Visit note: ten-inch FPV hexacopter

The customer films and carries small cargo over farmland and building sites. They want a six-rotor drone on 10 inch propellers, flown through a live camera picture. We expect to build 1,000 a year.

What they need:
- Payload of 5 kg, held under the middle of the craft by the customer's 20 mm strap.
- Power from their own packs: two six-cell, 8,000 mAh, 22.2 V (25.2 V full), 2.2 kg together, with XT60 connectors.
- At least 10 minutes' hover with full payload, landing with a fifth of the charge left.
- Sustained thrust of at least 1.3 times the fully loaded weight, for wind and climbing.
- Cruise at 60 km/h with full payload.
- Dry mass, without packs and payload, of 1.75 kg at most.
- It must fit in a 700 x 700 mm square in plan, with propellers turning and antenna fitted, because it starts from the bed of a pickup.
- Their standard 19 mm analogue camera, with M2 holes in its sides. The pilot sets its tilt by hand, anywhere from level to 25 degrees up.
- Picture reach of 5 km in open country, through an antenna with a standard SMA connector.
- A broken propeller or damaged rotor changed in the field with hand tools and no soldering.
- Outdoor use in dry weather, with dust, from -10 to 40 °C.

Our works does milling, turning, sheet cutting, welding, printing and electronics assembly. The usual suppliers cover casting, forging, moulding, stamping, extrusion, springs, circuit boards, coatings and catalogue parts.

# The design

**What the rotors must lift**

I budget 1.65 kg dry. With 2.2 kg of packs and 5 kg of payload that makes 8.85 kg, or 87 N: 14.5 N a rotor in the hover. A 254 mm disc needs about 155 W of ideal power for that. At some 63% overall efficiency it draws 11 A from 22.2 V. Six rotors and the electronics take about 68 A.

The frame's load case is one rotor at full throttle on a full pack, 45 N upward.

**Six discs in a 700 mm square**

A regular hexagon with 10 mm between the discs measures 2 x 264 + 254 = 782 mm from point to point. Two rows of three with the same gaps are just as long. Both miss the limit.

So the discs overlap. The motors stand in two rows of three, 168 mm apart along each row and 168 mm either side of the centreline. Neighbouring discs overlap by 254 - 168 = 86 mm, so the middle rotors run 24 mm higher. That leaves at least 16 mm between blades at rest. The swept square is 590 mm, and an 82 mm lane stays free between the rows for packs and plugs.

**Arms on edge between two plates**

A 5 x 13.5 mm arm laid flat has a section modulus of 56 mm³. Stood on edge it has 152 mm³ for the same mass, so the arms stand on edge. At the inner end of a corner arm's waist, 45 N x 133 mm / 152 mm³ gives about 40 MPa.

The arm roots fill a 25 mm bay between two 2 mm plates. The root moment becomes a pair of forces in the plates: 45 N x 192 mm / 27 mm = 320 N. Tabs carry it, and one M3 screw from below holds each arm down. The middle arms climb above the deck, so their motors need no risers.

Two cross braces and two side braces, 2 mm thick and also on edge, tie the six motor pads into a rectangle. Each side brace rises to its middle pad. The arms carry the braces on small toes. Each arm stands 0.1 mm low under its outer pad screw, so tightening that screw grips the brace between pad and toe.

Carbon laminate would be lighter, but the screws enter the arms' edges and would part its layers. The frame's plates, arms, braces and pads are 7075-T6. At this volume milling from sheet needs no dies, and it only asks for corner reliefs at tabs and slots. The slots have 0.15 mm of play along the tab and chamfered mouths.

**Direct-drive motors**

At 900 rpm/V a motor gives 60 / (2π x 900) = 0.0106 N m/A.

| State | Current | Torque |
|---|---|---|
| Loaded hover | 22 A | 0.24 N m |
| Rated | 42 A | 0.45 N m |
| Burst | 60 A | 0.64 N m |

The burst gives about 39 N of thrust. Torque follows thrust, so the hover takes 0.64 x 14.5 / 39 = 0.24 N m. Its 22 A flow in the motor; the pack gives 11 A at a higher voltage. No gearing is needed.

We buy the wound 31 x 15 mm stator, the arc magnets and the 685 bearings. The base and bell cap are turned and milled from 7075, the flux ring is turned from steel tube, and the shaft is turned and ground from stainless steel. A complete bought motor would also do. Our own base lets the leads leave flat on the pad toward the arm, and our shaft slides in the bearings, so the bell comes off by hand. An O-ring under the lower bearing preloads the pair with about 20 N and passes the thrust to it.

**Propellers that fly forward**

Forward flight bends each blade root once a turn. A 1.5 mm blend joins blade to hub. The propellers have three blades and are moulded in glass-filled nylon. The two hands, at 3,000 a year each, justify moulds for such twisted sections.

**Current through two plugs**

Six single controllers on the arms would each need heavy supply leads. I use two four-channel boards in the fuselage: one at the hub for the corner motors, one behind it for the middle pair. Two channels stay idle, but each pack gets its own plug and board, and two links join the boards' supplies.

Each plug bears 60 A for long periods. The flight controller therefore holds the motors to 120 A in all, which gives about 126 N. It allows 250 A for 4 s.

The power boards are eight-layer heavy copper, with a 2 mm copper bar beneath for the supply. The four boards held by screws sit on soft grommets.

**Picture, radio and wiring**

The camera pivots between two printed nylon cheeks on the nose standoffs. Two M2 screws clamp it at any angle, and it meets the plates at 31 degrees up or down. A 2.5 W transmitter feeds the SMA jack at the tail, where the antenna leans back 45 degrees.

Each motor's three leads run down one flank of its arm under a tape band. Small wires pass the cross braces through grommets. No two sockets on the flight controller have the same number of ways, so plugs can't be swapped there.

**Building and opening it**

Standoffs go on the bottom plate, then the arms, each screwed from below. Braces lie on the toes, pads drop over the tabs, and the motors follow. The boards go in and are wired, then the camera and antenna holders slide over their standoffs. The deck closes the bay with twelve screws, and propellers go on last.

A propeller needs one M5 nut. For a bell, four motor screws come out from below, the motor is lifted on its leads, and one M3 screw frees the shaft.

**Check against the brief**

- Payload 5 kg: missed on the ground, where the legs leave no room for ordinary cargo; its hold in flight is to be tested. The strap passes through two slots and bears on a 13 mm web, which wants a pull test.
- Packs and connectors: met for the connectors, with two XT60 plugs. Seating the packs is to be tested: there is no tray, so straps go round the fuselage, and the plugs stand near the middle of the deck. We must ask the customer for the packs' sizes, then draw seats that leave the window over the heat sink open.
- Hover 10 minutes: to be tested. 16 Ah x 0.8 / 68 A gives 11 minutes, but the 63% behind it must also cover what overlapping discs lose; a row of three needs measuring on a thrust stand.
- Sustained thrust 1.3: to be tested. 126 / 87 gives 1.45.
- Cruise 60 km/h: to be tested. The blade roots are the doubt, and first mouldings need cutting open and a spin test in a 60 km/h cross-wind.
- Dry mass 1.75 kg: to be tested. My aim is 1.4 kg, but with the aluminium frame I estimate 1.65 kg, which the sums above use.
- 700 mm square: met, at 590 mm wide and about 622 mm long over the antenna.
- Camera and tilt: met, 31 degrees each way for the 25 up asked.
- Picture reach 5 km: to be tested, with the customer's ground receiver. The SMA connector is met, with a 1/4-36 jack.
- Field changes without soldering: met for propellers. Bells are to be tested: one comes off with hand tools, but a new one needs its shim gauged, from 0.4 to 0.8 mm, and fresh thread locker. A burnt winding still means soldering. If the customer counts it as part of the rotor, which we have to ask, the motor leads need plugs.
- Dust and -10 to 40 °C: to be tested. Under heavy throttle at 40 °C I expect the hub controller to reach 40 + 71 = 111 °C, against a limit of 120 °C. Motors and boards are open, and only the bearings have shields; a dust run must settle whether the boards need a protective coating.

The weakest spot is controller heat. For a bare hub board I estimate a 30 K rise in the loaded hover, but 95 K with four channels at 42 A. On a 40 °C day that would pass the 120 °C at which the processors cut back, and a loaded craft could drop. So the hub's power board carries a finned heat sink, 22 x 22 x 10 mm, stuck on with insulating thermal tape. Its seven fins add 7 x 2 x 22 x 8 = 2,460 mm² to the 3,600 mm² of the board's two faces. Even if the tape and the narrow gaps halve their effect, the rise falls to 95 x 3,600 / (3,600 + 1,230) = 71 K, under the 120 - 40 = 80 K allowed. A run with four channels at 42 A in 40 °C air has to confirm it.

The legs leave only 7 mm under the bottom plate, and about 5 mm under its screw heads, so a bulky payload needs a stand or a raised start. The corner arms need longer legs, sized to the customer's tallest cargo and checked for bending and tipping; of the 100 g of dry mass still free, the heat sink takes 6 g and leaves them 94 g. There is no main switch or fuse: pulling both plugs isolates the craft.

The model below still has short legs. They must be put right before it is released.

design.py (build123d, millimetres) builds the pieces and their assembly, and ends with product, the parts list, where each made piece names the folder of its shop programs. Its other words: bodies: what moves as one, the first standing still; joins: how the copies of a body hold; joints: a tree, each at 0 in the pose drawn; holds_by: the pair that keeps a setting, or hand, or load; flexible: thin and springy; stops: copies that meet at the end of a range; cables: drawn only; order: each copy with the way it comes from, and how far; show: about six seconds of the product at work; in_place: wound, tied or threaded where it sits; yearly: how many are made in a year; spec: the ratings, loads, sizes and flows of such a product; drives: what moves each axis; tools: tool points with their payload; balances: it walks, flies, swims or balances. Part 1 of 2:

FILE: design.py
"""10 inch six-rotor FPV drone. Arms and braces are plates on edge, tabbed and screwed between two fuselage plates and six motor pads.

z is up from the tips of the legs, and the nose points to -y.
"""
import functools
import math

from build123d import *


# ---------------------------------------------------------------- frame
SHEET, PAD, ARM = 2, 3, 5  # thickness of fuselage plates and braces, of the motor pads and of the arms
PLAY, SHEET_PLAY = 0.15, 0.2  # of a tab in its slot: between cut edges, and across a sheet, whose thickness varies
RELIEF, FINE_RELIEF = 0.8, 0.3  # radius of the corner reliefs at tabs and arm slots, and in the narrow slots for the braces
LEAD_IN, LEAD_IN_R = 0.4, 1  # chamfer round the mouth of a slot, and its corner radius
WINDOW_R = 1.1  # corners of small windows
EDGE_BREAK = 0.2  # on both faces of the fuselage plates and braces, which are too long for the tumbler; cut in their programs
M3_HOLE = 3.2
KEEL = 9  # lower edge of arms and braces, which is the floor of the bay
BAY = 25
DECK = KEEL + BAY  # underside of the top deck
SPAN = 168  # from the middle to a motor, along and across
CORNER = SPAN * math.sqrt(2)
RISE = 24  # of the middle rotors over their neighbours
TIP = 9  # height of an arm under its motor
WAIST = 13.5  # height of an arm at its tape band
SEAT = KEEL + TIP  # underside of a corner pad
HIGH_SEAT = SEAT + RISE  # underside of a middle pad
BRACE = 184.5  # from the middle to the mid-plane of a brace
BRACE_IN, BRACE_OUT = BRACE - SHEET / 2, BRACE + SHEET / 2
PAD_EDGE = BRACE_OUT + 2.5 - SPAN  # a rim outside the slots keeps the braces in
TOE = 4  # height of the toe on which an arm carries the braces
NIP = 0.1  # an arm stands this far clear under its outer pad screw, which so clamps the braces between pad and toe
CORNER_ROOT, CORNER_TAB = 36, (41, 50)  # from the middle to the arm's end, and to its tab in the deck
MIDDLE_ROOT, MIDDLE_TAB = 24, (28.5, 36.5)
CORNER_FOOT, CORNER_SCREW = (39, 46), 51.5  # its tab in the bottom plate, and the screw that draws it down there
MIDDLE_FOOT, MIDDLE_SCREW = (26.5, 31), 35.5
PAD_TABS = [(146, 152), (170, 177)]  # along a brace, into the corner pad
TRESTLE_TAB = (4, 9.5)  # along the side brace, into the middle pad
TRESTLE = 13  # half width of the trestle's top and of the middle pad
POST_TAB, KEEL_TAB = 5, 20  # of the cross brace, in the deck and in the bottom plate
CABLE_HOLE, CABLE_HOLE_Z, CABLE_LIP = 8, 19.5, 1  # through the cross brace, lined with a grommet
PAD_SCREW = 9.5  # each side of the motor's axis, along the arm
TAP_DRILL, PAD_THREAD, ROOT_THREAD, UNDER_THREAD = 2.5, 6, 7, 1  # M3 in the arm's edges: depths, and how much deeper it is drilled
COUNTERSINK = 6.8  # for ISO 10642 M3
SHAFT_HOLE = 9  # in a pad; it also takes the arm's locating tab
NOSE_POST, TAIL_POST = (14.5, -207), (14.5, 202)
TAIL = 208.5
STANDOFFS = [(side * x, y) for x, y in (NOSE_POST, TAIL_POST, (20, -110), (20, 110), (29.5, -41.5), (29.5, 41.5)) for side in (1, -1)]
STANDOFF_D, STANDOFF_THREAD = 6, 7
SPINE, VENT = 2, 14  # chevron vents reach from the spine to this distance from the middle
CHEVRONS = [((130.5, 149.5), (122, 141.5)), ((157.5, 176), (149.5, 167.5))]  # from and to, at the spine and outside
FLOOR_VENT = (109.5, 122.5), (109.5, 114)  # in the bottom plate; at the nose it runs on into the first chevron
TAPE_AT = {"front": 130, "rear": 113, "middle": 66}
TAPE_WIDTH, TAPE_THICK = 10, 0.3

# ---------------------------------------------------------------- motor 3115, 900 rpm/V; heights from its mounting face
MOTOR_PCD = 19  # four M3, the standard face of this size
BASE_D, BASE_H = 30, 5
BASE_NOTCH_R, BASE_NOTCH_AT, BASE_NOTCHES = 5.5, 14, (45, 225, 315)  # air ways between the feet
LEAD_WAY, LEAD_WAY_W, LEAD_WINDOW = 135, 8, (8.5, 12.5)  # heading and width of the leads' way: down a window, and out under a bridge
TAIL_D, TAIL_AT = 1.2, 9.7  # the winding's three ends
LEAD_SLEEVE, SLEEVE_WALL = (11.5, 26), 0.3  # heat-shrink sleeve: from and to, out from the axis
TUBE_D, TUBE_TOP, TUBE_BORE, STATOR_SHOULDER = 13.6, 24, 9.8, 15.6
BEARING_BORE, BEARING_D, BEARING_W, BEARING_RING = 5, 11, 5, 6.9  # 685
BALL_D, BALL_PITCH_D = 1.6, 8
BEARINGS_Z = (3.5, TUBE_TOP - BEARING_W)
BEARING_SEAT = BEARING_D - 0.01  # N7
JOURNAL = BEARING_BORE - 0.01  # g6: it slides in both inner rings, so that the bell goes on and off by hand
STATOR_D, STATOR_H, STATOR_Z, SLOTS = 31, 15, 8, 12
YOKE_R, TOOTH, SHOE, COIL_END = 8.6, 2.4, 0.9, 2.2
MAGNETS, MAGNET_ARC, AIR_GAP, GLUE = 14, 21, 0.25, 0.03
COG_W, COG_H, COG_D = 1.25, 2, 33.6  # teeth under the cap, which space the magnets
BELL_D, RING_Z = 37, (6, 24.5)
RING_WALL = 1.6  # carries the magnets' flux below the steel's knee
RING_BORE = BELL_D - 2 * RING_WALL
PRESS, SHAFT_PRESS = 0.04, 0.035  # interference of the cap in the ring, and on the ground shaft
CAP_UNDER, PROP_SEAT, PROP_SEAT_D = 26, 30, 14
CAP_SPIGOT, CAP_BORE = STATOR_Z + STATOR_H, 5.5
CAP_ROOM = [(16, CAP_SPIGOT), (16, 24.6), (14, CAP_UNDER)]  # radius and height, over the coils
CAP_CROWN = [(PROP_SEAT_D / 2, PROP_SEAT), (PROP_SEAT_D / 2 + 1, 29), (17.5, 26.8), (BELL_D / 2, 25.8)]
SPOKES, SPOKE, SPOKE_R = 12, 1.5, (9, 15.8)
SHAFT_D, SHAFT_Z, SHAFT_THREAD = 5, (2.2, 46), 35  # the propeller's bore and M5 thread are the standard's
SHAFT_STEP_D, COLLAR_D, COLLAR_Z, SHAFT_TAP = 6.6, 8, 25, 6
# The O-ring, squeezed a fifth, preloads both bearings with about 20 N. Full thrust squeezes it a third, and lifts the bell about 0.15.
SHIM_D, SHIM, CORD = 7, 0.5, 1  # the shim is picked for each motor, from 0.4 to 0.8 in steps of 0.1, to give that fifth

# ---------------------------------------------------------------- propeller 10 x 5 inch, three blades
BLADES, HUB_D, HUB_H, HUB_BORE = 3, 18, 8, 5.05
HUB_TAPER, HUB_EDGE = 0.15, 0.2  # draft from the blades' axis to each face of the hub, and the radius of its rims
ROOT_R = 1.5  # blends each blade into the hub, where forward flight bends it once a turn
HUB_POCKET_D, HUB_POCKET_AT, HUB_POCKET_DEPTH = 3, 5.8, 6  # cored from below
NUT_FLANGE_D = 11.8  # DIN 6926 M5
BLADE_AXIS, TRAILING_EDGE = 3.2, 0.65  # height in the hub about which the blades twist; thickness of their trailing edge
BLADE = [  # radius, leading edge, trailing edge, rise from trailing to leading edge, thickness
    (5.5, 6.2, -6.2, 3.2, 4.0), (13, 8.8, -7.4, 5.4, 3.4), (22, 11.0, -8.8, 7.4, 2.8), (33, 12.4, -9.8, 8.4, 2.5),
    (46, 13.0, -9.1, 8.2, 2.3), (61, 13.0, -7.4, 6.9, 2.1), (80, 11.9, -5.1, 4.8, 1.8), (98, 10.0, -3.0, 3.1, 1.5),
    (112, 8.0, -1.4, 1.9, 1.3), (120, 6.4, -0.5, 1.3, 1.1), (124.5, 4.9, 0.1, 0.8, 1.0), (127, 2.7, 0.6, 0.4, 0.9)]
ROTORS = [  # name, x, y, heading of the first blade, 1 if it turns anticlockwise from above
    ("front left", SPAN, -SPAN, 1, -1), ("middle left", SPAN, 0, 5, 1), ("rear left", SPAN, SPAN, 10, -1),
    ("rear right", -SPAN, SPAN, 63, 1), ("middle right", -SPAN, 0, 62, -1), ("front right", -SPAN, -SPAN, 60, 1)]

# ---------------------------------------------------------------- boards
PCB, POST_H, GROMMET_LIP, GROMMET_D, BOARD_HOLE = 1.6, 8, 2, 6, 4
BOARD_Z = KEEL + POST_H + GROMMET_LIP
STACK, SMALL_STACK = 30.5, 20  # the standard hole patterns
ESC_SIZE, ESC_TAB = 43, (17, 26.5)  # the tab for the battery pads: width, and reach from the middle
ESC_PCB, DRIVER_GAP = 2, 3.5  # the power board's thickness, and the room between it and the driver board under it
SINK_SIZE, SINK_H = 22, 10  # heat sink on the hub's power board, between the header pins and clear of a socket on the stack nuts
BATTERY_PAD, BATTERY_HOLE = (4.3, 22.6), 5  # takes the lead and the link; plus lies at -x
PHASE_X, PHASE_PITCH, PHASE_HOLE = 19.4, 3.9, 1.4
PIN_PITCH, PIN, PIN_HOLE = 1.27, 0.4, 0.7  # the standard pin header
GATE_X, SENSE_AT, LINK_Y = 15.6, (10, 15.6), -13.3  # places of the headers between the two boards
DRIVER_WING, DRIVER_SPINE = (18.3, 11.8), (11.5, -15.5, 19)  # outline of the driver board between the spacers
BUS_THICK, BUS_WIDTH, BUS_END = 2, 4.6, -11  # copper bar under the power board, from the plus pad to all high-side transistors
CAN_D, CAN_L, CAN_X, CAN_Y, CAN_PITCH, CAN_PAD_Y, CAN_HOLE = 10, 20, 13, 23.5, 5, 20, 0.9  # 1000 uF capacitor
REAR_ESC_Y, FC_Y, VTX_Y, FC_SIZE = 74, -58, -95, 37
SOCKET_DEPTH, SOCKET_H, PLUG_OUT = 4.25, 2.9, 2  # JST SH, 1 mm pitch
ESC_SOCKET = (0, 0.5 - ESC_SIZE / 2, 0)  # x and y of the mouth, and its turn from facing -y
FC_MOUTH = FC_SIZE / 2 - 0.5
FC_SOCKETS = {"Wide": (0, FC_MOUTH, 180), "Small": (-FC_MOUTH, 7.9, -90), "Video": (-FC_MOUTH, -0.5, -90),  # the first two: hub and rear controller
              "Camera": (-FC_MOUTH, -8.4, -90), "Receiver": (FC_MOUTH, 6.9, 90)}
SOCKET_WAYS = {"Wide": 8, "Small": 4, "Video": 5, "Camera": 3, "Receiver": 6}  # no two alike, so that the leads can't be swapped
VTX_SIZE = (27, 29)
RECEIVER_SIZE, RECEIVER_Y, FOAM = (18, 10, 4), 192.5, 1
TIE_WIDTH, TIE_THICK, TIE_Y = 2.5, 1, 33.5  # round a capacitor

# ---------------------------------------------------------------- camera, antennas, plugs
CAMERA_W, CAMERA_DEPTH, LENS_D, LENS_REACH = 19, 10, 14, 13  # the standard 19 mm body with M2 side holes
PIVOT_Y, PIVOT_Z, TILT, TILT_STOP = -199.5, KEEL + BAY / 2, 25, 31.4
NOSE_NOTCH = -206.5
SLEEVE_D, SLEEVE_BORE, CHEEK = 9.8, 6.2, 3
CAMERA_WASHER = (2.2, 5, 0.3)  # ISO 7089 M2; the two screws clamp the cheeks to the camera's brass inserts
SMA_AT, SMA_LEAN, SMA_D, SMA_HOLE, SMA_WALL = (0, 214, 31), 45, 6.35, 6.5, 3  # SMA bulkhead, 1/4-36
SMA_HEX, SMA_HEX_H, SMA_POCKET = 8, 2, 8.2  # the jack's hexagon, and the flats of its pocket
DIPOLE_D, DIPOLE_L, DIPOLE_Y, DIPOLE_Z = 2, 48, 209, 18
FEED_D, CLIP_X, CLIP_W = 4, 6, 6.5  # the dipole's moulded feed point lies between its two clips
FINGER, FINGER_L, FINGER_SLIT, BARB, CLIP_MOUTH = 1.8, 7, 0.8, 0.4, 3.5  # a clip opens downward
XT60_W, XT60_T, XT60_H, XT60_CAP, XT60_PINS = 15.5, 8, 16, 7, 7.2
XT60_PLACES = [Pos(-5, 31, 50) * Rot(20, 0, -15), Pos(0, 47, 58) * Rot(-22, 3, 150)]
LEAD_D, BATTERY_LEAD_D, LINK_D = 2.2, 4.5, 3.5  # 18, 12 and 14 AWG silicone wire
LEAD_PITCH = LEAD_D + 0.1
LEAD_WAY_H = LEAD_D + 2 * SLEEVE_WALL  # the bridge holds the sleeved leads down on the pad, 3.2 under the bell

UP = (Align.CENTER, Align.CENTER, Align.MIN)
DOWN = (Align.CENTER, Align.CENTER, Align.MAX)
OVER = Rot(180, 0, 0)


# ================================================================ helpers
def bends(points, radii):
    """For each corner of a chain of points: where its rounding begins, its middle and where it ends."""
    for k, (here, radius) in enumerate(zip(points, radii)):
        if not radius:
            yield here, None, here
            continue
        back, on = (points[k - 1] - here).normalized(), (points[(k + 1) % len(points)] - here).normalized()
        half = math.radians(back.get_angle(on)) / 2
        leg = radius / math.tan(half)
        yield here + back * leg, here + (back + on).normalized() * (radius / math.sin(half) - radius), here + on * leg


def outline(corners):
    """A flat face through corners (x, y), rounded where a radius follows."""
    arcs = list(bends([Vector(*c[:2]) for c in corners], [c[2] if len(c) > 2 else 0 for c in corners]))
    edges = []
    for (start, middle, end), following in zip(arcs, arcs[1:] + arcs[:1]):
        if middle is not None:
            edges.append(Edge.make_three_point_arc(start, middle, end))
        edges.append(Edge.make_line(end, following[0]))
    return Face(Wire(edges))


def flipped(corners, x=1, y=1):
    return [(x * c[0], y * c[1], *c[2:]) for c in corners]


def symmetric(half):
    """The corners of one side, then the same on the other side of x = 0."""
    return half + [c for c in flipped(half, x=-1)[::-1] if c[0]]


def tab(start, end, shoulder, top):
    """Corners of a tab along an edge; its tip is eased to lead it into the slot."""
    return [(start, shoulder), (start, top, 0.5), (end, top, 0.5), (end, shoulder)]


def tab_reliefs(start, end, shoulder):
    """Centres of the notches that let a tab's shoulders seat."""
    return [(min(start, end) - RELIEF, shoulder), (max(start, end) + RELIEF, shoulder)]


def dogbone(x, y, way_x, way_y, relief=RELIEF):
    """Centre of the relief of an inside corner that opens toward (way_x, way_y)."""
    return x + way_x * 0.7 * relief, y + way_y * 0.7 * relief


def tab_slot(length, thickness, depth):
    """The room for a tab, from its mouth at z = 0 upward, with a relief in each corner and a lead-in."""
    long, wide, relief = length + PLAY, thickness + SHEET_PLAY, RELIEF if thickness == ARM else FINE_RELIEF
    with BuildPart() as slot:
        with BuildSketch():
            RectangleRounded(long + 2 * LEAD_IN, wide + 2 * LEAD_IN, LEAD_IN_R)
        extrude(amount=LEAD_IN, both=True)
        chamfer(slot.edges().group_by(Axis.Z)[-1], LEAD_IN)
        with BuildSketch():
            Rectangle(long, wide)
            with Locations(*[dogbone(i * long / 2, j * wide / 2, -i, -j, relief) for i, j in square(2)]):
                Circle(relief)
        extrude(amount=depth)
    return slot.part


def slot_at(turn, reach, thickness, across=0):
    """Place, length and thickness of a tab that spans this reach along a heading."""
    start, end = reach
    return Rot(0, 0, turn) * Pos((start + end) / 2, across), end - start, thickness


def tapped(depth):
    """A blind M3 hole, down from the origin."""
    drilled = depth + UNDER_THREAD
    return turned([(0, 0), (1.5, 0), (1.5, -depth), (TAP_DRILL / 2, -depth), (TAP_DRILL / 2, -drilled), (0, -drilled - 0.3 * TAP_DRILL)])


def turned(profile):
    """The solid that a profile of (radius, z) sweeps about z."""
    with BuildPart() as solid:
        with BuildSketch(Plane.XZ):
            add(outline(profile))
        revolve(axis=Axis.Z)
    return solid.part


def square(pitch, y=0):
    return [(i * pitch / 2, y + j * pitch / 2) for i in (1, -1) for j in (1, -1)]


ESC_POSTS, LIGHT_POSTS = square(STACK) + square(STACK, REAR_ESC_Y), square(STACK, FC_Y) + square(SMALL_STACK, VTX_Y)
BOARD_POSTS = ESC_POSTS + LIGHT_POSTS


# ================================================================ frame
def fuselage_slots(corner_tab, middle_tab, brace_tab):
    return [*[slot_at(turn, corner_tab, ARM) for turn in CORNER_HEADINGS], *[slot_at(turn, middle_tab, ARM) for turn in MIDDLE_HEADINGS],
            *[slot_at(0, (-brace_tab / 2, brace_tab / 2), SHEET, y) for y in (BRACE, -BRACE)]]


CORNER_HEADINGS, MIDDLE_HEADINGS = (45, 135, 225, 315), (0, 180)
DECK_SLOTS, FLOOR_SLOTS = fuselage_slots(CORNER_TAB, MIDDLE_TAB, POST_TAB), fuselage_slots(CORNER_FOOT, MIDDLE_FOOT, KEEL_TAB)
CORNER_PAD_SLOTS = [slot_at(turn, (start - SPAN, end - SPAN), SHEET, side * (BRACE - SPAN)) for start, end in PAD_TABS for turn, side in ((0, 1), (90, -1))]
MIDDLE_PAD_SLOTS = [slot_at(90 * side, TRESTLE_TAB, SHEET, side * (SPAN - BRACE)) for side in (1, -1)]
ARM_SCREWS = [Rot(0, 0, turn) * Pos(reach, 0) for turns, reach in ((CORNER_HEADINGS, CORNER_SCREW), (MIDDLE_HEADINGS, MIDDLE_SCREW)) for turn in turns]


def fuselage(nose_vents, tail_vents):
    """What deck and bottom plate share: outline, chevron vents and standoff holes."""
    flank = [(40, 6, 3), (32.5, 11.5, 4), (32.5, 24, 4), (41, 31.5, 5), (40, 47.5, 5), (24, 55, 5), (24, 113, 3), (21.5, 117, 3)]
    nose = [(9, NOSE_NOTCH, 2), (10.5, -213, 2.5), (17, -213, 5), (21.5, -205, 10)]
    tail = [(21.5, 190, 25), (18, 206.5, 4), (0, TAIL, 60)]
    with BuildSketch() as plate:
        add(outline(symmetric(nose + flipped(flank, y=-1)[::-1] + flank + tail)))
        for vents, end in ((nose_vents, -1), (tail_vents, 1)):
            for (a, b), (c, d) in vents:
                for side in (1, -1):
                    add(outline(flipped([(SPINE, a, 1.5), (VENT, c, 1.5), (VENT, d, 1.5), (SPINE, b, 1.5)], side, end)), mode=Mode.SUBTRACT)
        with Locations(*STANDOFFS):
            Circle(M3_HOLE / 2, mode=Mode.SUBTRACT)
    return plate.sketch


def make_top_deck():
    lattice = [[(SPINE, 57.5, 1.5), (15, 57.5, 1.5), (SPINE, 73, 1.5)],
               [(4, 81, 2), (16.5, 66, 1.5), (16.5, 97, 1.5)],
               [(SPINE, 89, 1.5), (VENT, 104, 1.5), (VENT, 114, 1.5), (SPINE, 122.5, 1.5)]]
    blank = fuselage(CHEVRONS, CHEVRONS)
    with BuildPart() as deck:
        with BuildSketch():
            add(blank)
            add(outline(symmetric([(9, -41.5, 5), (23, -32, 4), (23, 32, 4), (9, 41.5, 5)])), mode=Mode.SUBTRACT)  # over the speed controller
            for window in lattice:
                for i, j in square(2):
                    add(outline(flipped(window, i, j)), mode=Mode.SUBTRACT)
        extrude(amount=SHEET)
        for place, length, thickness in DECK_SLOTS:
            add(place * tab_slot(length, thickness, SHEET), mode=Mode.SUBTRACT)
    return deck.part


def make_bottom_plate():
    long_vent = [(start, end) for (start, _), (_, end) in zip(FLOOR_VENT, CHEVRONS[0])]
    blank = fuselage([long_vent, CHEVRONS[1]], [FLOOR_VENT, *CHEVRONS])
    with BuildPart() as plate:
        with BuildSketch():
            add(blank)
            with Locations((0, FC_Y), (0, REAR_ESC_Y)):  # vents under the boards
                RectangleRounded(17, 17, 2, rotation=45, mode=Mode.SUBTRACT)
            with Locations((8, 0), (-8, 0)):  # for a 20 mm payload strap
                SlotOverall(22, 3, rotation=90, mode=Mode.SUBTRACT)
            for side, y in ((1, TIE_Y), (-1, REAR_ESC_Y - TIE_Y)):  # for the capacitors' ties
                with Locations(*[(side * CAN_X + k * (CAN_D / 2 + WINDOW_R), y) for k in (1, -1)]):
                    SlotCenterToCenter(TIE_WIDTH + PLAY, 2 * WINDOW_R, rotation=90, mode=Mode.SUBTRACT)
            with Locations(*BOARD_POSTS, *ARM_SCREWS):
                Circle(M3_HOLE / 2, mode=Mode.SUBTRACT)
        extrude(amount=SHEET)
        for place, length, thickness in FLOOR_SLOTS:
            add(place * Pos(0, 0, SHEET) * OVER * tab_slot(length, thickness, SHEET), mode=Mode.SUBTRACT)
    return plate.part


def arm_threads(root_screw, motor, seat):
    """An arm's tapped holes: x and y of the mouth, 1 if it opens upward, and the depth."""
    return [(root_screw, KEEL, -1, ROOT_THREAD), (motor - PAD_SCREW, seat, 1, PAD_THREAD), (motor + PAD_SCREW, seat - NIP, 1, PAD_THREAD - NIP)]


CORNER_THREADS, MIDDLE_THREADS = arm_threads(CORNER_SCREW, CORNER, SEAT), arm_threads(MIDDLE_SCREW, SPAN, HIGH_SEAT)


def arm(root, foot, head, lower_edge, upper_edge, motor, seat, threads, reliefs=()):
    """An arm lying flat: x runs from the craft's middle and y is the height over the floor."""
    half = math.sqrt(SHAFT_HOLE ** 2 - ARM ** 2) / 2 - PLAY / 2
    pilot = [(motor + half, seat - NIP), *tab(motor + half, motor - half, seat, seat + PAD / 2)[1:]]
    with BuildPart() as plate:
        with BuildSketch():
            add(outline([(root, KEEL, 0.5), *tab(*foot, KEEL, KEEL - SHEET), *lower_edge, *pilot, *upper_edge,
                         *tab(*head[::-1], DECK, DECK + SHEET), (root, DECK, 0.5)]))
            with Locations(*tab_reliefs(*foot, KEEL), *tab_reliefs(*head, DECK), *reliefs,
                           (motor - half - RELIEF, seat), (motor + half + RELIEF, seat - NIP)):
                Circle(RELIEF, mode=Mode.SUBTRACT)
        extrude(amount=ARM)
        for x, y, opens, depth in threads:
            add(Pos(x, y, ARM / 2) * Rot(-90 * opens, 0, 0) * tapped(depth), mode=Mode.SUBTRACT)
    return plate.part


def make_corner_arm():
    end = BRACE_OUT * math.sqrt(2) - ARM / 2
    leg = [(211, KEEL, 2), (214.5, 0, 1.5), (219, 0, 2), (231, KEEL, 4)]
    toe = [(end, KEEL, 1), (end, KEEL + TOE), (end - 5, KEEL + TOE, WINDOW_R), (end - 5, SEAT - NIP)]
    back = [(205, SEAT, 100), (142, KEEL + WAIST, 100), (96, KEEL + WAIST, 60), (56, DECK, 3)]
    return arm(CORNER_ROOT, CORNER_FOOT, CORNER_TAB, leg + toe, back, CORNER, SEAT, CORNER_THREADS)


def make_middle_arm():
    under, shoulder = HIGH_SEAT - TIP, BRACE_IN - PLAY / 2
    belly = [(81, KEEL, 10), (112, under - 2, 14), (150, under, 100)]
    toe = [(BRACE_OUT + 1, under, 1), (BRACE_OUT + 1, under + TOE, 1), (shoulder, under + TOE), (shoulder, HIGH_SEAT - NIP)]
    back = [(146, HIGH_SEAT, 100), (106, HIGH_SEAT - 1, 16), (76, KEEL + WAIST, 16), (46, KEEL + WAIST, 8), (41, DECK, 1.5)]
    return arm(MIDDLE_ROOT, MIDDLE_FOOT, MIDDLE_TAB, belly + toe, back, SPAN, HIGH_SEAT, MIDDLE_THREADS, [(shoulder, under + TOE + RELIEF)])


def brace_end(end):
    """Corners and reliefs of a brace's end: a notch for the corner arm's toe, and two tabs for the pad."""
    notch = BRACE_IN - ARM / math.sqrt(2) - 2 * PLAY
    corners = [(notch, KEEL, 0.5), (notch, KEEL + TOE), (end, KEEL + TOE, 0.3), (end, SEAT)]
    reliefs = [dogbone(notch, KEEL + TOE, 1, -1)]
    for start, stop in PAD_TABS[::-1]:
        corners += tab(stop, start, SEAT, SEAT + PAD)
        reliefs += tab_reliefs(start, stop, SEAT)
    return corners + [(136, SEAT, 50)], reliefs


def make_cross_brace():
    end, reliefs = brace_end(BRACE_OUT)
    post = [(24, 23.5, 50), (8, 23.5, 4), (8, DECK, 1), (POST_TAB / 2, DECK), (POST_TAB / 2, DECK + SHEET + 0.5, 0.5)]
    reliefs += [(POST_TAB / 2 + RELIEF, DECK), (KEEL_TAB / 2 + RELIEF, KEEL)]
    with BuildPart() as brace:
        with BuildSketch():
            add(outline(symmetric([(KEEL_TAB / 2, KEEL - SHEET, 0.5), (KEEL_TAB / 2, KEEL)] + end + post)))
            with Locations(*reliefs, *flipped(reliefs, x=-1)):
                Circle(RELIEF, mode=Mode.SUBTRACT)
            with Locations((0, CABLE_HOLE_Z)):
                Circle(CABLE_HOLE / 2, mode=Mode.SUBTRACT)
        extrude(amount=SHEET)
    return brace.part


def make_side_brace():
    end, reliefs = brace_end(BRACE_IN)
    trestle = [(25, 23, 5), (TRESTLE + 1, HIGH_SEAT, 1), *tab(*TRESTLE_TAB[::-1], HIGH_SEAT, HIGH_SEAT + PAD)]
    reliefs += tab_reliefs(*TRESTLE_TAB, HIGH_SEAT)
    with BuildPart() as brace:
        with BuildSketch():
            add(outline(symmetric(end + trestle)))
            add(outline(symmetric([(25, KEEL + 4, 2), (11.5, HIGH_SEAT - TIP + TOE, 2)])), mode=Mode.SUBTRACT)
            with Locations(*reliefs, *flipped(reliefs, x=-1)):
                Circle(RELIEF, mode=Mode.SUBTRACT)
        extrude(amount=SHEET)
    return brace.part


def pad(plan, arm_angle, slots):
    """A motor pad about the motor's axis, with the holes for the motor and for its two screws into the arm."""
    with BuildPart() as plate:
        extrude(plan, amount=PAD, dir=(0, 0, 1))
        with Locations((0, 0, PAD)):
            Hole(SHAFT_HOLE / 2)
            with PolarLocations(MOTOR_PCD / 2, 4, arm_angle + 45):
                Hole(M3_HOLE / 2)
            with PolarLocations(PAD_SCREW, 2, arm_angle):
                CounterSinkHole(M3_HOLE / 2, COUNTERSINK / 2, counter_sink_angle=90)
        for place, length, thickness in slots:
            add(place * tab_slot(length, thickness, PAD), mode=Mode.SUBTRACT)
    return plate.part


def make_corner_pad():
    window = [(13, -13.6, WINDOW_R), (-3, -13.6, WINDOW_R), (13, -22.5, WINDOW_R)]
    with BuildSketch() as plan:
        add(outline([(PAD_EDGE, PAD_EDGE, 2), (-31, PAD_EDGE, 1.5), (-12, -12, 6), (PAD_EDGE, -31, 1.5)]))
        add(outline(window), mode=Mode.SUBTRACT)
        add(outline([(y, x, r) for x, y, r in window]), mode=Mode.SUBTRACT)
    return pad(plan.sketch, 45, CORNER_PAD_SLOTS)


def make_middle_pad():
    with BuildSketch() as plan:
        add(outline([(PAD_EDGE, -TRESTLE, 2), (PAD_EDGE, TRESTLE, 2), (-16, TRESTLE, 8), (-16, -TRESTLE, 8)]))
    return pad(plan.sketch, 0, MIDDLE_PAD_SLOTS)


def make_standoff():
    with BuildPart() as standoff:
        Cylinder(STANDOFF_D / 2, BAY, align=UP)
        chamfer(standoff.edges().filter_by(GeomType.CIRCLE), 0.3)
        Cylinder(2.5 / 2, BAY, align=UP, mode=Mode.SUBTRACT)
        with Locations((0, 0, 0), (0, 0, BAY - STANDOFF_THREAD)):
            Cylinder(3 / 2, STANDOFF_THREAD, align=UP, mode=Mode.SUBTRACT)  # M3
    return standoff.part


def sleeve_bore():
    r, lead = SLEEVE_BORE / 2, 0.3
    return turned([(0, 0), (r + lead, 0), (r, lead), (r, BAY - lead), (r + lead, BAY), (0, BAY)])


def make_camera_cheek():
    """About a nose standoff, at mid height; turned over, it serves on the other side."""
    face, pivot = CAMERA_W / 2 - NOSE_POST[0], PIVOT_Y - NOSE_POST[1]
    with BuildPart() as cheek:
        with BuildSketch(Plane.YZ.offset(face)):
            add(outline([(1.5, -BAY / 2), (pivot + 5, -BAY / 2, 4), (pivot + 5, BAY / 2, 4), (1.5, BAY / 2)]))
            with Locations((pivot, 0)):
                Circle(2.2 / 2, mode=Mode.SUBTRACT)
        extrude(amount=CHEEK)
        Cylinder(SLEEVE_D / 2, BAY)
        with Locations((0, 0, -BAY / 2)):
            add(sleeve_bore(), mode=Mode.SUBTRACT)
        with BuildSketch(Plane.XZ):
            SlotOverall(15, 4.5, rotation=90)  # window in the front of the sleeve
        extrude(amount=SLEEVE_D, mode=Mode.SUBTRACT)
    return cheek.part


def make_antenna_holder():
    """Two sleeves for the tail standoffs, a leaning wall for the SMA jack and two snap clips for the dipole"""
    post, y, z = TAIL_POST[0], SMA_AT[1] - TAIL_POST[1], SMA_AT[2] - KEEL
    wall = Plane((0, y, z), x_dir=(1, 0, 0), z_dir=(0, math.cos(math.radians(SMA_LEAN)), math.sin(math.radians(SMA_LEAN))))
    eye_y, eye_z, r = DIPOLE_Y - TAIL_POST[1], DIPOLE_Z - KEEL, DIPOLE_D / 2
    back, tip = eye_y + r + FINGER, eye_z - CLIP_MOUTH
    with BuildPart() as holder:
        with BuildSketch(Plane.YZ.offset(CLIP_X)):
            add(outline([(1, tip), (back, tip), (back, z - 4), (y - 5.5, BAY - 1), (1, BAY - 1)]))
            with Locations((eye_y, eye_z)):
                Circle(r, mode=Mode.SUBTRACT)
                add(outline([(-r, 0), (-r, 1 - CLIP_MOUTH), (-r - 0.5, -CLIP_MOUTH), (r + 0.6, -CLIP_MOUTH), (r - BARB, -r), (r - BARB, 0)]), mode=Mode.SUBTRACT)
            with Locations((eye_y + r - FINGER_SLIT / 2, eye_z + FINGER_L / 2)):
                SlotCenterToCenter(FINGER_L, FINGER_SLIT, rotation=90, mode=Mode.SUBTRACT)
        extrude(amount=CLIP_W)
        mirror(about=Plane.YZ)
        with BuildSketch(wall):
            RectangleRounded(2 * post - 3, 12.5, 1)
            Circle(SMA_HOLE / 2, mode=Mode.SUBTRACT)
        extrude(amount=-SMA_WALL - SMA_HEX_H)
        with BuildSketch(wall.offset(-SMA_WALL)):  # the jack's hexagon lies in a pocket, which takes the antenna's tightening torque
            RegularPolygon(SMA_POCKET / 2, 6, major_radius=False)
        extrude(amount=-SMA_HEX_H, mode=Mode.SUBTRACT)
        with Locations((post, 0), (-post, 0)):
            Cylinder(SLEEVE_D / 2 - 0.3, BAY, align=UP)
            add(sleeve_bore(), mode=Mode.SUBTRACT)
        with Locations((0, TAIL - TAIL_POST[1], BAY)):
            Box(4 * post, SLEEVE_D, SHEET, align=(Align.CENTER, Align.MAX, Align.MIN), mode=Mode.SUBTRACT)  # room for the deck
    return holder.part


# ================================================================ motor
def make_motor_base():
    seat, tube, bore = BEARING_SEAT / 2, TUBE_D / 2, TUBE_BORE / 2
    lower, upper, (near, far) = BEARINGS_Z[0] + BEARING_W, BEARINGS_Z[1], LEAD_WINDOW
    with BuildPart() as base:
        add(turned([(seat + 0.3, 0), (BASE_D / 2, 0), (BASE_D / 2, BASE_H - 1), (BASE_D / 2 - 1, BASE_H), (STATOR_SHOULDER / 2, BASE_H),
                    (STATOR_SHOULDER / 2, STATOR_Z), (tube, STATOR_Z), (tube, TUBE_TOP - 0.3), (tube - 0.3, TUBE_TOP),
                    (seat + 0.3, TUBE_TOP), (seat, TUBE_TOP - 0.3), (seat, upper), (bore, upper), (bore, lower), (seat, lower), (seat, 0.3)]))
        with Locations(*[Rot(0, 0, turn) * Pos(BASE_NOTCH_AT, 0) for turn in BASE_NOTCHES]):
            Cylinder(BASE_NOTCH_R, BASE_H, align=UP, mode=Mode.SUBTRACT)
        with BuildSketch():
            with Locations(Rot(0, 0, LEAD_WAY) * Pos((near + far) / 2, 0)):
                SlotOverall(LEAD_WAY_W, far - near, rotation=90)
        extrude(amount=BASE_H, mode=Mode.SUBTRACT)
        with Locations(Rot(0, 0, LEAD_WAY) * Pos((near + far) / 2, 0)):
            Box(BASE_D / 2, LEAD_WAY_W, LEAD_WAY_H, align=(Align.MIN, Align.CENTER, Align.MIN), mode=Mode.SUBTRACT)
        with PolarLocations(MOTOR_PCD / 2, 4):
            Cylinder(3 / 2, BASE_H, align=UP, mode=Mode.SUBTRACT)  # M3
    return base.part


def cap_window():
    """The opening between two spokes."""
    half = math.radians(180 / SPOKES)
    inner, outer = SPOKE_R
    flank = lambda x: x * math.tan(half) - SPOKE / 2 / math.cos(half)
    return outline([(x, side * flank(x), WINDOW_R) for x, side in ((inner, -1), (outer, -1), (outer, 1), (inner, 1))])


def make_bell_cap():
    bore, spigot, tips = CAP_BORE / 2, (RING_BORE + PRESS) / 2, CAP_SPIGOT - COG_H
    with BuildPart() as cap:
        add(turned([(bore, PROP_SEAT), *CAP_CROWN, (BELL_D / 2, RING_Z[1]), (spigot, RING_Z[1]), (spigot, CAP_SPIGOT + 0.3),
                    (COG_D / 2, CAP_SPIGOT), (COG_D / 2, tips + 0.3), (COG_D / 2 - 0.3, tips), (CAP_ROOM[0][0], tips), *CAP_ROOM[1:],
                    (bore + 0.3, CAP_UNDER), (bore, CAP_UNDER + 0.3)]))
        with BuildSketch(Plane.XY.offset(tips)):
            Circle(BELL_D / 2)
            with PolarLocations(COG_D / 2, MAGNETS, MAGNET_ARC / 2 + 180 / MAGNETS):
                Rectangle(4, COG_W, mode=Mode.SUBTRACT)
        extrude(amount=COG_H, mode=Mode.SUBTRACT)
        with BuildSketch(Plane.XY.offset(CAP_SPIGOT)):
            with PolarLocations(0, SPOKES):
                add(cap_window())
        extrude(amount=PROP_SEAT - CAP_SPIGOT, mode=Mode.SUBTRACT)
    return cap.part


def make_flux_ring():
    (low, high), inner, outer = RING_Z, RING_BORE / 2, BELL_D / 2
    return turned([(inner, low), (outer - 0.3, low), (outer, low + 0.3), (outer, high), (inner + 0.3, high), (inner, high - 0.3)])


def make_motor_shaft():
    (low, high), r, journal, seat = SHAFT_Z, SHAFT_D / 2, JOURNAL / 2, (CAP_BORE + SHAFT_PRESS) / 2
    return turned([(0, low + SHAFT_TAP + 3.25), (1.25, low + SHAFT_TAP + 2.5), (1.25, low + SHAFT_TAP), (1.5, low + SHAFT_TAP), (1.5, low),  # M3
                   (journal - 0.3, low), (journal, low + 0.3), (journal, TUBE_TOP),
                   (SHAFT_STEP_D / 2, TUBE_TOP), (SHAFT_STEP_D / 2, COLLAR_Z),
                   (COLLAR_D / 2, COLLAR_Z), (COLLAR_D / 2, CAP_UNDER), (seat, CAP_UNDER), (seat, PROP_SEAT - 0.7), (r, PROP_SEAT - 0.2),
                   (r, high - 0.6), (r - 0.6, high), (0, high)])


def make_stator_core():
    with BuildPart() as core:
        with BuildSketch(Plane.XY.offset(STATOR_Z)):
            Circle(STATOR_D / 2)
            Circle(STATOR_D / 2 - SHOE, mode=Mode.SUBTRACT)
            with PolarLocations(STATOR_D / 2, SLOTS, 180 / SLOTS):
                Rectangle(4, 1.4, mode=Mode.SUBTRACT)  # slot openings
            with PolarLocations((YOKE_R + STATOR_D / 2 - SHOE) / 2, SLOTS):
                Rectangle(STATOR_D / 2 - YOKE_R, TOOTH)
            Circle(YOKE_R)
            Circle(TUBE_D / 2 + GLUE, mode=Mode.SUBTRACT)
        extrude(amount=STATOR_H)
    return core.part


def make_stator_winding():
    middle, near, far = STATOR_Z + STATOR_H / 2, YOKE_R + 0.2, STATOR_D / 2 - SHOE - 0.6
    with BuildPart() as coil:
        for radius, width in ((near, 4.4), (far, 6.8)):
            with BuildSketch(Plane.YZ.offset(radius)):
                with Locations((0, middle)):
                    RectangleRounded(width, STATOR_H + 2 * COIL_END, 2)
        loft(ruled=True)
        with Locations((0, 0, middle)):
            Box(STATOR_D, TOOTH, STATOR_H, mode=Mode.SUBTRACT)
    with BuildPart() as winding:
        with PolarLocations(0, SLOTS):
            add(coil.part)
        with BuildSketch(Plane.XY.offset(STATOR_Z - COIL_END + 0.3)):  # jumpers from coil to coil
            Circle(near + 1.6)
            Circle(near + 0.6, mode=Mode.SUBTRACT)
        extrude(amount=1)
        with Locations(*[Rot(0, 0, LEAD_WAY) * Pos(TAIL_AT, k * LEAD_PITCH, (LEAD_WAY_H - TAIL_D) / 2) for k in (-1, 0, 1)]):
            Cylinder(TAIL_D / 2, STATOR_Z - COIL_END, align=UP)
    return winding.part


def make_lead_sleeve():
    """Round a motor's three leads, along x from the motor's axis."""
    start, end = LEAD_SLEEVE
    with BuildPart() as sleeve:
        with BuildSketch(Plane.YZ.offset(start)):
            with Locations((0, LEAD_WAY_H / 2)):
                SlotCenterToCenter(2 * LEAD_PITCH, LEAD_WAY_H)
                SlotCenterToCenter(2 * LEAD_PITCH, LEAD_D, mode=Mode.SUBTRACT)
        extrude(amount=end - start)
    return sleeve.part


def make_magnet():
    inner, outer = STATOR_D / 2 + AIR_GAP, RING_BORE / 2 - GLUE
    with BuildPart() as magnet:
        with BuildSketch(Plane.XZ):
            with Locations(((inner + outer) / 2, STATOR_Z + STATOR_H / 2)):
                Rectangle(outer - inner, STATOR_H)
        revolve(axis=Axis.Z, revolution_arc=MAGNET_ARC)
    return magnet.part


def ring(bore, outside, height):
    return turned([(bore / 2, 0), (outside / 2, 0), (outside / 2, height), (bore / 2, height)])


def make_bearing_outer():
    inner, outer = BEARING_RING / 2 + 0.1, BEARING_D / 2
    with BuildPart() as bearing:
        add(turned([(inner, 0.3), (outer - 0.8, 0.3), (outer - 0.8, 0), (outer, 0, 0.3), (outer, BEARING_W, 0.3),
                    (outer - 0.8, BEARING_W), (outer - 0.8, BEARING_W - 0.3), (inner, BEARING_W - 0.3)]))
        with Locations((0, 0, BEARING_W / 2)):
            Torus(BALL_PITCH_D / 2, BALL_D / 2)
    return bearing.part


def make_bearing_inner():
    with BuildPart() as bearing:
        add(ring(BEARING_BORE, BEARING_RING, BEARING_W))
        with Locations((0, 0, BEARING_W / 2)):
            Torus(BALL_PITCH_D / 2, BALL_D / 2 + 0.01, mode=Mode.SUBTRACT)  # raceway
    return bearing.part


def make_o_ring():
    with BuildPart() as o_ring:
        Torus((SHAFT_D + CORD) / 2, CORD / 2)
    return o_ring.part


# ================================================================ propeller
def blade_section(radius, leading, trailing, rise, thickness):
    """A nearly flat-bottomed aerofoil across the blade, from the trailing edge round the nose and back."""
    def point(s, side):
        depth = 5 * (0.2969 * math.sqrt(s) - 0.126 * s - 0.3516 * s ** 2 + 0.2843 * s ** 3 - 0.1036 * s ** 4)
        half = (thickness - 0.3 * TRAILING_EDGE) * depth + TRAILING_EDGE / 2 * s
        camber = 0.2 * thickness * 4 * s * (1 - s)
        return Vector(radius, leading + (trailing - leading) * s, BLADE_AXIS + rise * (0.5 - s) + camber + side * half)
    stations = [(k / 6) ** 2 for k in range(7)]
    points = [point(s, 1) for s in stations[::-1]] + [point(s, -1) for s in stations[1:]]
    return Face(Wire([Edge.make_spline(points, parameters=list(range(len(points)))), Edge.make_line(points[-1], points[0])]))


@functools.cache
def make_propeller_ccw():
    """The blends at the blades' roots run out into the hub's faces."""
    end, low, high = HUB_D / 2 - 2 * HUB_TAPER, -BLADE_AXIS, 2 * HUB_H - BLADE_AXIS
    with BuildPart() as blade:
        loft([blade_section(*row) for row in BLADE])
    with BuildPart() as propeller:
        add(turned([(0, low), (end, low), (HUB_D / 2, BLADE_AXIS), (end, high), (0, high)]))
        with PolarLocations(0, BLADES):
            add(blade.part)
        fillet(propeller.edges(Select.NEW), ROOT_R)
        with Locations((0, 0, -HUB_H), (0, 0, HUB_H)):
            Cylinder(HUB_D / 2 + ROOT_R, HUB_H, align=UP, mode=Mode.SUBTRACT)
        fillet(propeller.faces().filter_by(Plane.XY).edges(), HUB_EDGE)
        Cylinder(HUB_BORE / 2, HUB_H, align=UP, mode=Mode.SUBTRACT)
        with PolarLocations(HUB_POCKET_AT, 2 * BLADES, 30):
            Cone(HUB_POCKET_D / 2 + 0.1, HUB_POCKET_D / 2 - 0.1, HUB_POCKET_DEPTH, align=UP, mode=Mode.SUBTRACT)
    return propeller.part


def make_propeller_cw():
    return mirror(make_propeller_ccw(), about=Plane.XZ)


# ================================================================ boards
def esc_outline():
    half, (width, reach) = ESC_SIZE / 2, ESC_TAB
    return outline(symmetric([(half, -half, 3), (half, half, 3), (width / 2, half, 1), (width / 2, reach, 2)]))


PHASE_PADS = [(side * PHASE_X, (row - 2.5) * PHASE_PITCH) for side in (1, -1) for row in range(6)]
BATTERY_PADS = [(side * BATTERY_PAD[0], BATTERY_PAD[1]) for side in (-1, 1)]
CAN_PADS = [(CAN_X + side * CAN_PITCH / 2, CAN_PAD_Y) for side in (1, -1)]


def driver_outline():
    (wing, half), (spine, front, back) = DRIVER_WING, DRIVER_SPINE
    return outline(symmetric([(spine, front, 1.5), (spine, -half, 1), (wing, -half, 1), (wing, half, 1), (spine, half, 1), (spine, back, 1.5)]))


def header_pins(x, y, turn, ways):
    along = math.radians(turn)
    return [(x + step * math.cos(along), y + step * math.sin(along)) for step in [(k - (ways - 1) / 2) * PIN_PITCH for k in range(ways)]]


GATE_HEADERS = [(math.copysign(GATE_X, x), y, 0 if x > 0 else 180, 3) for x, y in PHASE_PADS]  # x, y, turn, ways
SENSE_HEADER, LINK_HEADER = (*SENSE_AT, 90, 3), (0, LINK_Y, 0, 8)
HEADER_PINS = [pin for header in (*GATE_HEADERS, SENSE_HEADER, LINK_HEADER) for pin in header_pins(*header)]


def make_speed_controller():
    holes = (square(STACK), BOARD_HOLE), (PHASE_PADS, PHASE_HOLE), (BATTERY_PADS, BATTERY_HOLE), (CAN_PADS, CAN_HOLE), (HEADER_PINS, PIN_HOLE)
    with BuildPart() as board:
        with BuildSketch():
            add(esc_outline())
            for places, hole in holes:
                with Locations(*places):
                    Circle(hole / 2, mode=Mode.SUBTRACT)
        extrude(amount=ESC_PCB)
    return board.part


def bus_outline():
    half, (x, y) = BUS_WIDTH / 2, BATTERY_PADS[0]
    left, rim = x - BATTERY_HOLE / 2, y - BATTERY_HOLE / 2
    return outline([(-half, BUS_END, 0.5), (half, BUS_END, 0.5), (half, 9.6, 1), (0.4, 11.5, 1), (0.4, 17, 1), (-1.5, rim, 0.5),
                    (left, rim, 0.5), (left, 16.5, 1), (-half, 12, 1)])


def make_bus_bar():
    with BuildPart() as bar:
        extrude(bus_outline(), amount=BUS_THICK, dir=(0, 0, 1))
    return bar.part


def make_driver_board():
    with BuildPart() as board:
        with BuildSketch():
            add(driver_outline())
            with Locations(*HEADER_PINS):
                Circle(PIN_HOLE / 2, mode=Mode.SUBTRACT)
        extrude(amount=PCB)
    return board.part


def make_flight_controller():
    with BuildPart() as board:
        with BuildSketch():
            RectangleRounded(FC_SIZE, FC_SIZE, 3)
            with Locations(*square(STACK)):
                Circle(BOARD_HOLE / 2, mode=Mode.SUBTRACT)
        extrude(amount=PCB)
    return board.part


# ================================================================ bought units
def make_video_transmitter():
    width, length = VTX_SIZE
    with BuildPart() as unit:
        with BuildSketch():
            RectangleRounded(width, length, 2.5)
            with Locations(*square(SMALL_STACK)):
                Circle(BOARD_HOLE / 2, mode=Mode.SUBTRACT)
        extrude(amount=PCB)
        with Locations((0, 0, PCB)):
            Box(13, length - 3, 1.5, align=UP)  # heat sink
            with GridLocations(3, 0, 5, 1):
                Box(1, length - 3, 6, align=UP)
        Box(13, length - 5, 2, align=DOWN)  # screening can
        with Locations((2 - width / 2, 3, 0)):
            Box(4, 3.6, 3.6, align=DOWN)  # MMCX socket
    return unit.part


def make_heat_sink():
    with BuildPart() as sink:
        Box(SINK_SIZE, SINK_SIZE, 2, align=UP)
        with GridLocations((SINK_SIZE - 1) / 6, 0, 7, 1):
            Box(1, SINK_SIZE, SINK_H, align=UP)
    return sink.part


def make_receiver():
    with BuildPart() as unit:
        Box(*RECEIVER_SIZE, align=UP)
        fillet(unit.edges().filter_by(Axis.X), 1.2)
    return unit.part


def make_foam_tape():
    with BuildPart() as tape:
        Box(RECEIVER_SIZE[0] - 2, RECEIVER_SIZE[1] - 2, FOAM, align=UP)
    return tape.part


def make_camera():
    """About its pivot, looking along z."""
    front, lens = CAMERA_DEPTH / 2, LENS_D / 2
    with BuildPart() as camera:
        Box(CAMERA_W, CAMERA_W, CAMERA_DEPTH)
        fillet(camera.edges().filter_by(Axis.Z), 2)
        add(turned([(0, front), (lens, front), (lens, front + 2), (lens - 1, front + 2), (lens - 1, front + 3.5), (lens, front + 3.5),
                    (lens, LENS_REACH), (lens - 1, LENS_REACH), (4.5, LENS_REACH - 1.2), (0, LENS_REACH - 1.2)]))
        with Locations((0, 0, front)):
            with PolarLocations(lens, 24):  # grip flutes of the lens and its lock ring
                Cylinder(0.4, LENS_REACH - front, align=UP, mode=Mode.SUBTRACT)
        with Locations(*[Pos(side * (CAMERA_W / 2 - 2), 0, 0) * Rot(0, 90, 0) for side in (1, -1)]):
            Cylinder(1, 4, mode=Mode.SUBTRACT)  # M2
    return camera.part


def make_lens_glass():
    with BuildPart() as glass:
        with BuildSketch(Plane.XZ):
            with BuildLine():
                Polyline((0, LENS_REACH - 0.1), (0, LENS_REACH - 1.2), (4.4, LENS_REACH - 1.2))
                RadiusArc((4.4, LENS_REACH - 1.2), (0, LENS_REACH - 0.1), -9.4)
            make_face()
        revolve(axis=Axis.Z)
    return glass.part


def hexagon(flats, bore, z, height):
    with BuildPart() as nut:
        with BuildSketch(Plane.XY.offset(z)):
            RegularPolygon(flats / 2, 6, major_radius=False)
            if bore:
                Circle(bore / 2, mode=Mode.SUBTRACT)
        extrude(amount=height)
    return nut.part


def make_sma_jack():
    """Origin on the outer face of its wall."""
    with BuildPart() as jack:
        add(turned([(0, -11), (1.8, -11), (1.8, -SMA_WALL - 1), (SMA_D / 2, -SMA_WALL - 1), (SMA_D / 2, 8), (0, 8)]))
        add(hexagon(SMA_HEX, 0, -SMA_WALL - SMA_HEX_H, SMA_HEX_H))
    return jack.part


def make_sma_plug():
    with BuildPart() as plug:
        add(hexagon(8, 0, 3, 8))
        Cylinder(SMA_D / 2, 8, align=UP, mode=Mode.SUBTRACT)
        with Locations((0, 0, 11)):
            Cylinder(2.6, 5, align=UP)
    return plug.part


def make_video_antenna():
    return turned([(0, 16), (2.9, 16), (2.9, 24), (1.9, 31), (1.9, 136), (2.9, 139), (2.9, 141), (5.8, 141, 1), (5.8, 156, 3), (0, 156)])

def make_dipole():
    with BuildPart() as dipole:
        Cylinder(DIPOLE_D / 2, DIPOLE_L)
        fillet(dipole.edges().filter_by(GeomType.CIRCLE), 0.5)
        Cylinder(FEED_D / 2, 2 * (CLIP_X - SHEET_PLAY))
    return dipole.part


def xt60_plan(inset=0):
    x, y = XT60_W / 2 - inset, XT60_T / 2 - inset
    return outline([(-x, -y, 0.5), (x - 2.5, -y), (x, 2.5 - y), (x, y - 2.5), (x - 2.5, y), (-x, y, 0.5)])


def make_xt60_body():
    with BuildPart() as plug:
        with BuildSketch(Plane.XY.offset(XT60_CAP)):
            add(xt60_plan())
        extrude(amount=XT60_H)
        with BuildSketch(Plane.XY.offset(XT60_CAP + XT60_H)):
            add(xt60_plan(0.8))
        extrude(amount=-XT60_H / 2, mode=Mode.SUBTRACT)
        with GridLocations(XT60_PINS, 0, 2, 1):
            Cylinder(1.75, XT60_CAP + XT60_H, align=UP, mode=Mode.SUBTRACT)
    return plug.part


def make_xt60_pin():
    return turned([(0, XT60_CAP - 3), (1.75, XT60_CAP - 3), (1.75, XT60_CAP + XT60_H - 1, 0.8), (0.7, XT60_CAP + XT60_H - 1),
                   (0.7, XT60_CAP + XT60_H - 5), (0, XT60_CAP + XT60_H - 5)])


def make_xt60_cap():
    with BuildPart() as cap:
        with BuildSketch():
            add(xt60_plan(0.2))
            with GridLocations(XT60_PINS, 0, 2, 1):
                Circle(BATTERY_LEAD_D / 2 + 0.2, mode=Mode.SUBTRACT)
        extrude(amount=XT60_CAP)
    return cap.part


def make_capacitor():
    """In the coordinates of its board: the can lies on the bottom plate, and its leads bend up into the board."""
    axis = KEEL + CAN_D / 2 - BOARD_Z
    with BuildPart() as capacitor:
        with Locations(Pos(CAN_X, CAN_Y, axis) * Rot(-90, 0, 0)):
            Cylinder(CAN_D / 2, CAN_L, align=UP)
        fillet(capacitor.edges().filter_by(GeomType.CIRCLE), 0.6)
        for x, y in CAN_PADS:
            with BuildLine() as lead:
                FilletPolyline((x, CAN_Y + 1, axis), (x, y, axis), (x, y, ESC_PCB + 0.5), radius=1.2)
            with BuildSketch(Plane((x, CAN_Y + 1, axis), z_dir=(0, -1, 0))):
                Circle(0.4)
            sweep(path=lead.line)
    return capacitor.part


def make_cable_tie():
    """Round a capacitor and the plate under it, with its head in the bay, clear of the payload; origin on the can's axis, which lies along z."""
    r, under = CAN_D / 2, CAN_D / 2 + SHEET
    loop = lambda grow: outline(symmetric([(r + grow, -under - grow), (r + grow, r + grow, r + grow - 0.01)]))
    with BuildPart() as tie:
        with BuildSketch():
            add(loop(TIE_THICK))
            add(loop(0), mode=Mode.SUBTRACT)
        extrude(amount=TIE_WIDTH / 2, both=True)
        with Locations((0, r + 1.6, 0)):
            Box(4.5, 3, 4.5)
    return tie.part


def make_tape_band():
    """Round an arm and its three leads, in the arm's section."""
    def loop(grow):
        x, top, bulge = ARM / 2 + grow, KEEL + WAIST + grow, ARM / 2 + LEAD_D + 0.2 + grow
        return outline([(-x, KEEL - grow), (x, KEEL - grow), (bulge, top - 3 * LEAD_PITCH - grow, 1), (bulge, top, 0.8 + grow), (-x, top)])
    with BuildPart() as band:
        with BuildSketch():
            add(loop(TAPE_THICK))
            add(loop(0), mode=Mode.SUBTRACT)
        extrude(amount=TAPE_WIDTH / 2, both=True)
    return band.part


def plug_plan(ways, gap=0):
    """Section of a JST SH plug; the rib on its top keys it."""
    x = (ways + 1) / 2 + gap
    return outline([(-x, 0.5 - gap), (x, 0.5 - gap), (x, 2.2 + gap), (1 - x, 2.2 + gap), (1 - x, 2.5 + gap), (-x, 2.5 + gap)])


def make_socket(ways):
    with BuildPart() as socket:
        Box(ways + 2, SOCKET_DEPTH, SOCKET_H, align=(Align.CENTER, Align.MIN, Align.MIN))
        with BuildSketch(Plane.XZ):
            add(plug_plan(ways, -0.02))  # grips the plug
        extrude(amount=-3, mode=Mode.SUBTRACT)
    return socket.part


def make_plug(ways):
    with BuildPart() as plug:
        with BuildSketch(Plane.XZ.offset(PLUG_OUT)):
            add(plug_plan(ways))
        extrude(amount=-3 - PLUG_OUT)
        with Locations((0, 0.5 - PLUG_OUT, 1.5)):
            Box(ways + 2, 1, 2.4)  # grip
    return plug.part


def make_header(ways):
    """Stands between the two boards of a speed controller; origin on the power board's underside."""
    with BuildPart() as header:
        Box(ways * PIN_PITCH, 2.1, DRIVER_GAP, align=DOWN)
        with Locations((0, 0, ESC_PCB + 0.5)):
            with GridLocations(PIN_PITCH, 0, ways, 1):
                Box(PIN, PIN, ESC_PCB + DRIVER_GAP + PCB + 1, align=DOWN)
    return header.part


def make_grommet(board):
    lip, waist = GROMMET_D / 2, BOARD_HOLE / 2
    return turned([(1.5, -GROMMET_LIP), (lip, -GROMMET_LIP, 0.5), (lip, 0), (waist, 0), (waist, board), (lip, board),
                   (lip, board + GROMMET_LIP, 0.5), (1.5, board + GROMMET_LIP)])


def make_cable_grommet():
    waist, face = CABLE_HOLE / 2, SHEET / 2
    half = [(waist - CABLE_LIP, face + CABLE_LIP, 0.4), (waist + CABLE_LIP, face + CABLE_LIP, 0.4), (waist + CABLE_LIP, face), (waist, face)]
    return turned(half + flipped(half, y=-1)[::-1])


# ================================================================ fasteners
def screw(d, length, head, key, top):
    """head: its profile from the shank outward and up to the top; key: the hexagon socket's flats."""
    with BuildPart() as part:
        add(turned([(0, -length), (0.38 * d, -length), (d / 2, 0.12 * d - length), *head, (0, top)]))
        add(hexagon(key, 0, top - 1.1, 1.1), mode=Mode.SUBTRACT)
    return part.part


def make_button_screw(length):
    return screw(3, length, [(1.5, 0), (2.85, 0), (2.85, 0.25), (2.2, 1.35, 2), (1.3, 1.65)], 2, 1.65)


def make_countersunk_screw():
    return screw(3, 8, [(1.5, -1.86), (3.36, 0)], 2, 0)


def make_camera_screw():
    return screw(2, 6, [(1, 0), (1.9, 0), (1.9, 2, 0.2)], 1.5, 2)


def make_lock_nut():
    with BuildPart() as nut:
        add(hexagon(5.5, 3, 0, 2.6))
        add(turned([(1.5, 2.6), (2.7, 2.6), (2.7, 4, 0.6), (1.5, 4)]))
    return nut.part


def make_propeller_nut():
    with BuildPart() as nut:
        add(turned([(2.5, 0), (NUT_FLANGE_D / 2, 0), (NUT_FLANGE_D / 2, 1), (3.75, 2), (3.75, 7.1, 0.8), (2.5, 7.1)]))
        add(hexagon(8, 5, 1, 4.3))
    return nut.part


# ================================================================ places
def heading(x, y):
    return math.degrees(math.atan2(y, x))


def on_edge(angle, thickness, offset=0):
    """Stands a flat piece on edge, along the heading and offset to its left."""
    return Rot(0, 0, angle) * Pos(0, offset + thickness / 2, 0) * Rot(90, 0, 0)


def along_arm(x, y):
    """x along the arm of the motor at (x, y), with the origin on the motor's axis at the underside of its pad."""
    return Pos(x, y, SEAT if y else HIGH_SEAT) * Rot(0, 0, heading(x, y))


def socket_place(board, x, y, turn, thickness=PCB):
    return board * Pos(x, y, thickness) * Rot(0, 0, turn)


STATIONS = [along_arm(x, y) for _, x, y, _, _ in ROTORS]
CORNERS = [(x, y) for _, x, y, _, _ in ROTORS if y]
STATORS = [station * Pos(0, 0, PAD) * Rot(0, 0, 45) for station in STATIONS]
BELLS = [Pos(stator.position) * Rot(0, 0, rotor[3]) for stator, rotor in zip(STATORS, ROTORS)]
ESCS = [Pos(0, 0, BOARD_Z), Pos(0, REAR_ESC_Y, BOARD_Z) * Rot(0, 0, 180)]
FC, VTX = Pos(0, FC_Y, BOARD_Z), Pos(0, VTX_Y, BOARD_Z)
WIDE_SOCKETS = [socket_place(esc, *ESC_SOCKET, ESC_PCB) for esc in ESCS] + [socket_place(FC, *FC_SOCKETS["Wide"])]
SIDE_SOCKETS = {name: socket_place(FC, *place) for name, place in FC_SOCKETS.items() if name != "Wide"}
CAMERA = Pos(0, PIVOT_Y, PIVOT_Z) * Rot(90 - TILT, 0, 0)
PIVOTS = [Pos(0, PIVOT_Y, PIVOT_Z) * Rot(0, turn, 0) * Pos(0, 0, CAMERA_W / 2 + CHEEK) for turn in (90, -90)]
SMA = Pos(SMA_AT) * Rot(SMA_LEAN - 90, 0, 0)
TAPES = [Rot(0, 0, heading(x, y)) * Pos(TAPE_AT[name.split()[0]], 0, 0) * Rot(0, 0, 90 * math.copysign(1, -x * y if y else x)) * Rot(90, 0, 0)
         for name, x, y, _, _ in ROTORS]


if __name__ == "__main__":
    corner_arm, middle_arm, cross_brace, side_brace = make_corner_arm(), make_middle_arm(), make_cross_brace(), make_side_brace()
    corner_pad, middle_pad, standoff, cheek = make_corner_pad(), make_middle_pad(), make_standoff(), make_camera_cheek()
    base, cap, flux_ring, shaft = make_motor_base(), make_bell_cap(), make_flux_ring(), make_motor_shaft()
    core, winding, magnet, lead_sleeve = make_stator_core(), make_stator_winding(), make_magnet(), make_lead_sleeve()
    outer_ring, inner_ring = make_bearing_outer(), make_bearing_inner()
    shim, o_ring, washer = ring(SHAFT_D + 0.1, SHIM_D, SHIM), make_o_ring(), ring(3.2, 7, 0.5)
    propellers, propeller_nut = {1: make_propeller_ccw(), -1: make_propeller_cw()}, make_propeller_nut()
    short_screw, frame_screw, stack_screw = make_button_screw(5), make_button_screw(8), make_button_screw(22)
    pad_screw, camera_screw, camera_washer = make_countersunk_screw(), make_camera_screw(), ring(*CAMERA_WASHER)
    post, grommet, tall_grommet, stack_nut = ring(3, GROMMET_D, POST_H), make_grommet(PCB), make_grommet(ESC_PCB), make_lock_nut()
    driver, bus_bar, short_header, long_header = make_driver_board(), make_bus_bar(), make_header(3), make_header(8)
    esc, capacitor, tie, tape, cable_grommet = make_speed_controller(), make_capacitor(), make_cable_tie(), make_tape_band(), make_cable_grommet()
    sockets, plugs = [{name: make(ways) for name, ways in SOCKET_WAYS.items()} for make in (make_socket, make_plug)]
    xt60_body, xt60_pin, xt60_cap = make_xt60_body(), make_xt60_pin(), make_xt60_cap()
    assembly = Compound(children=[
        Pos(0, 0, KEEL - SHEET) * make_bottom_plate(),  # Bottom plate-1
        Pos(0, 0, DECK) * make_top_deck(),  # Top deck-1
        *[on_edge(heading(x, y), ARM) * corner_arm for x, y in CORNERS],  # Corner arm
        *[on_edge(angle, ARM) * middle_arm for angle in (0, 180)],  # Middle arm
        *[on_edge(angle, SHEET, -BRACE) * cross_brace for angle in (0, 180)],  # Cross brace
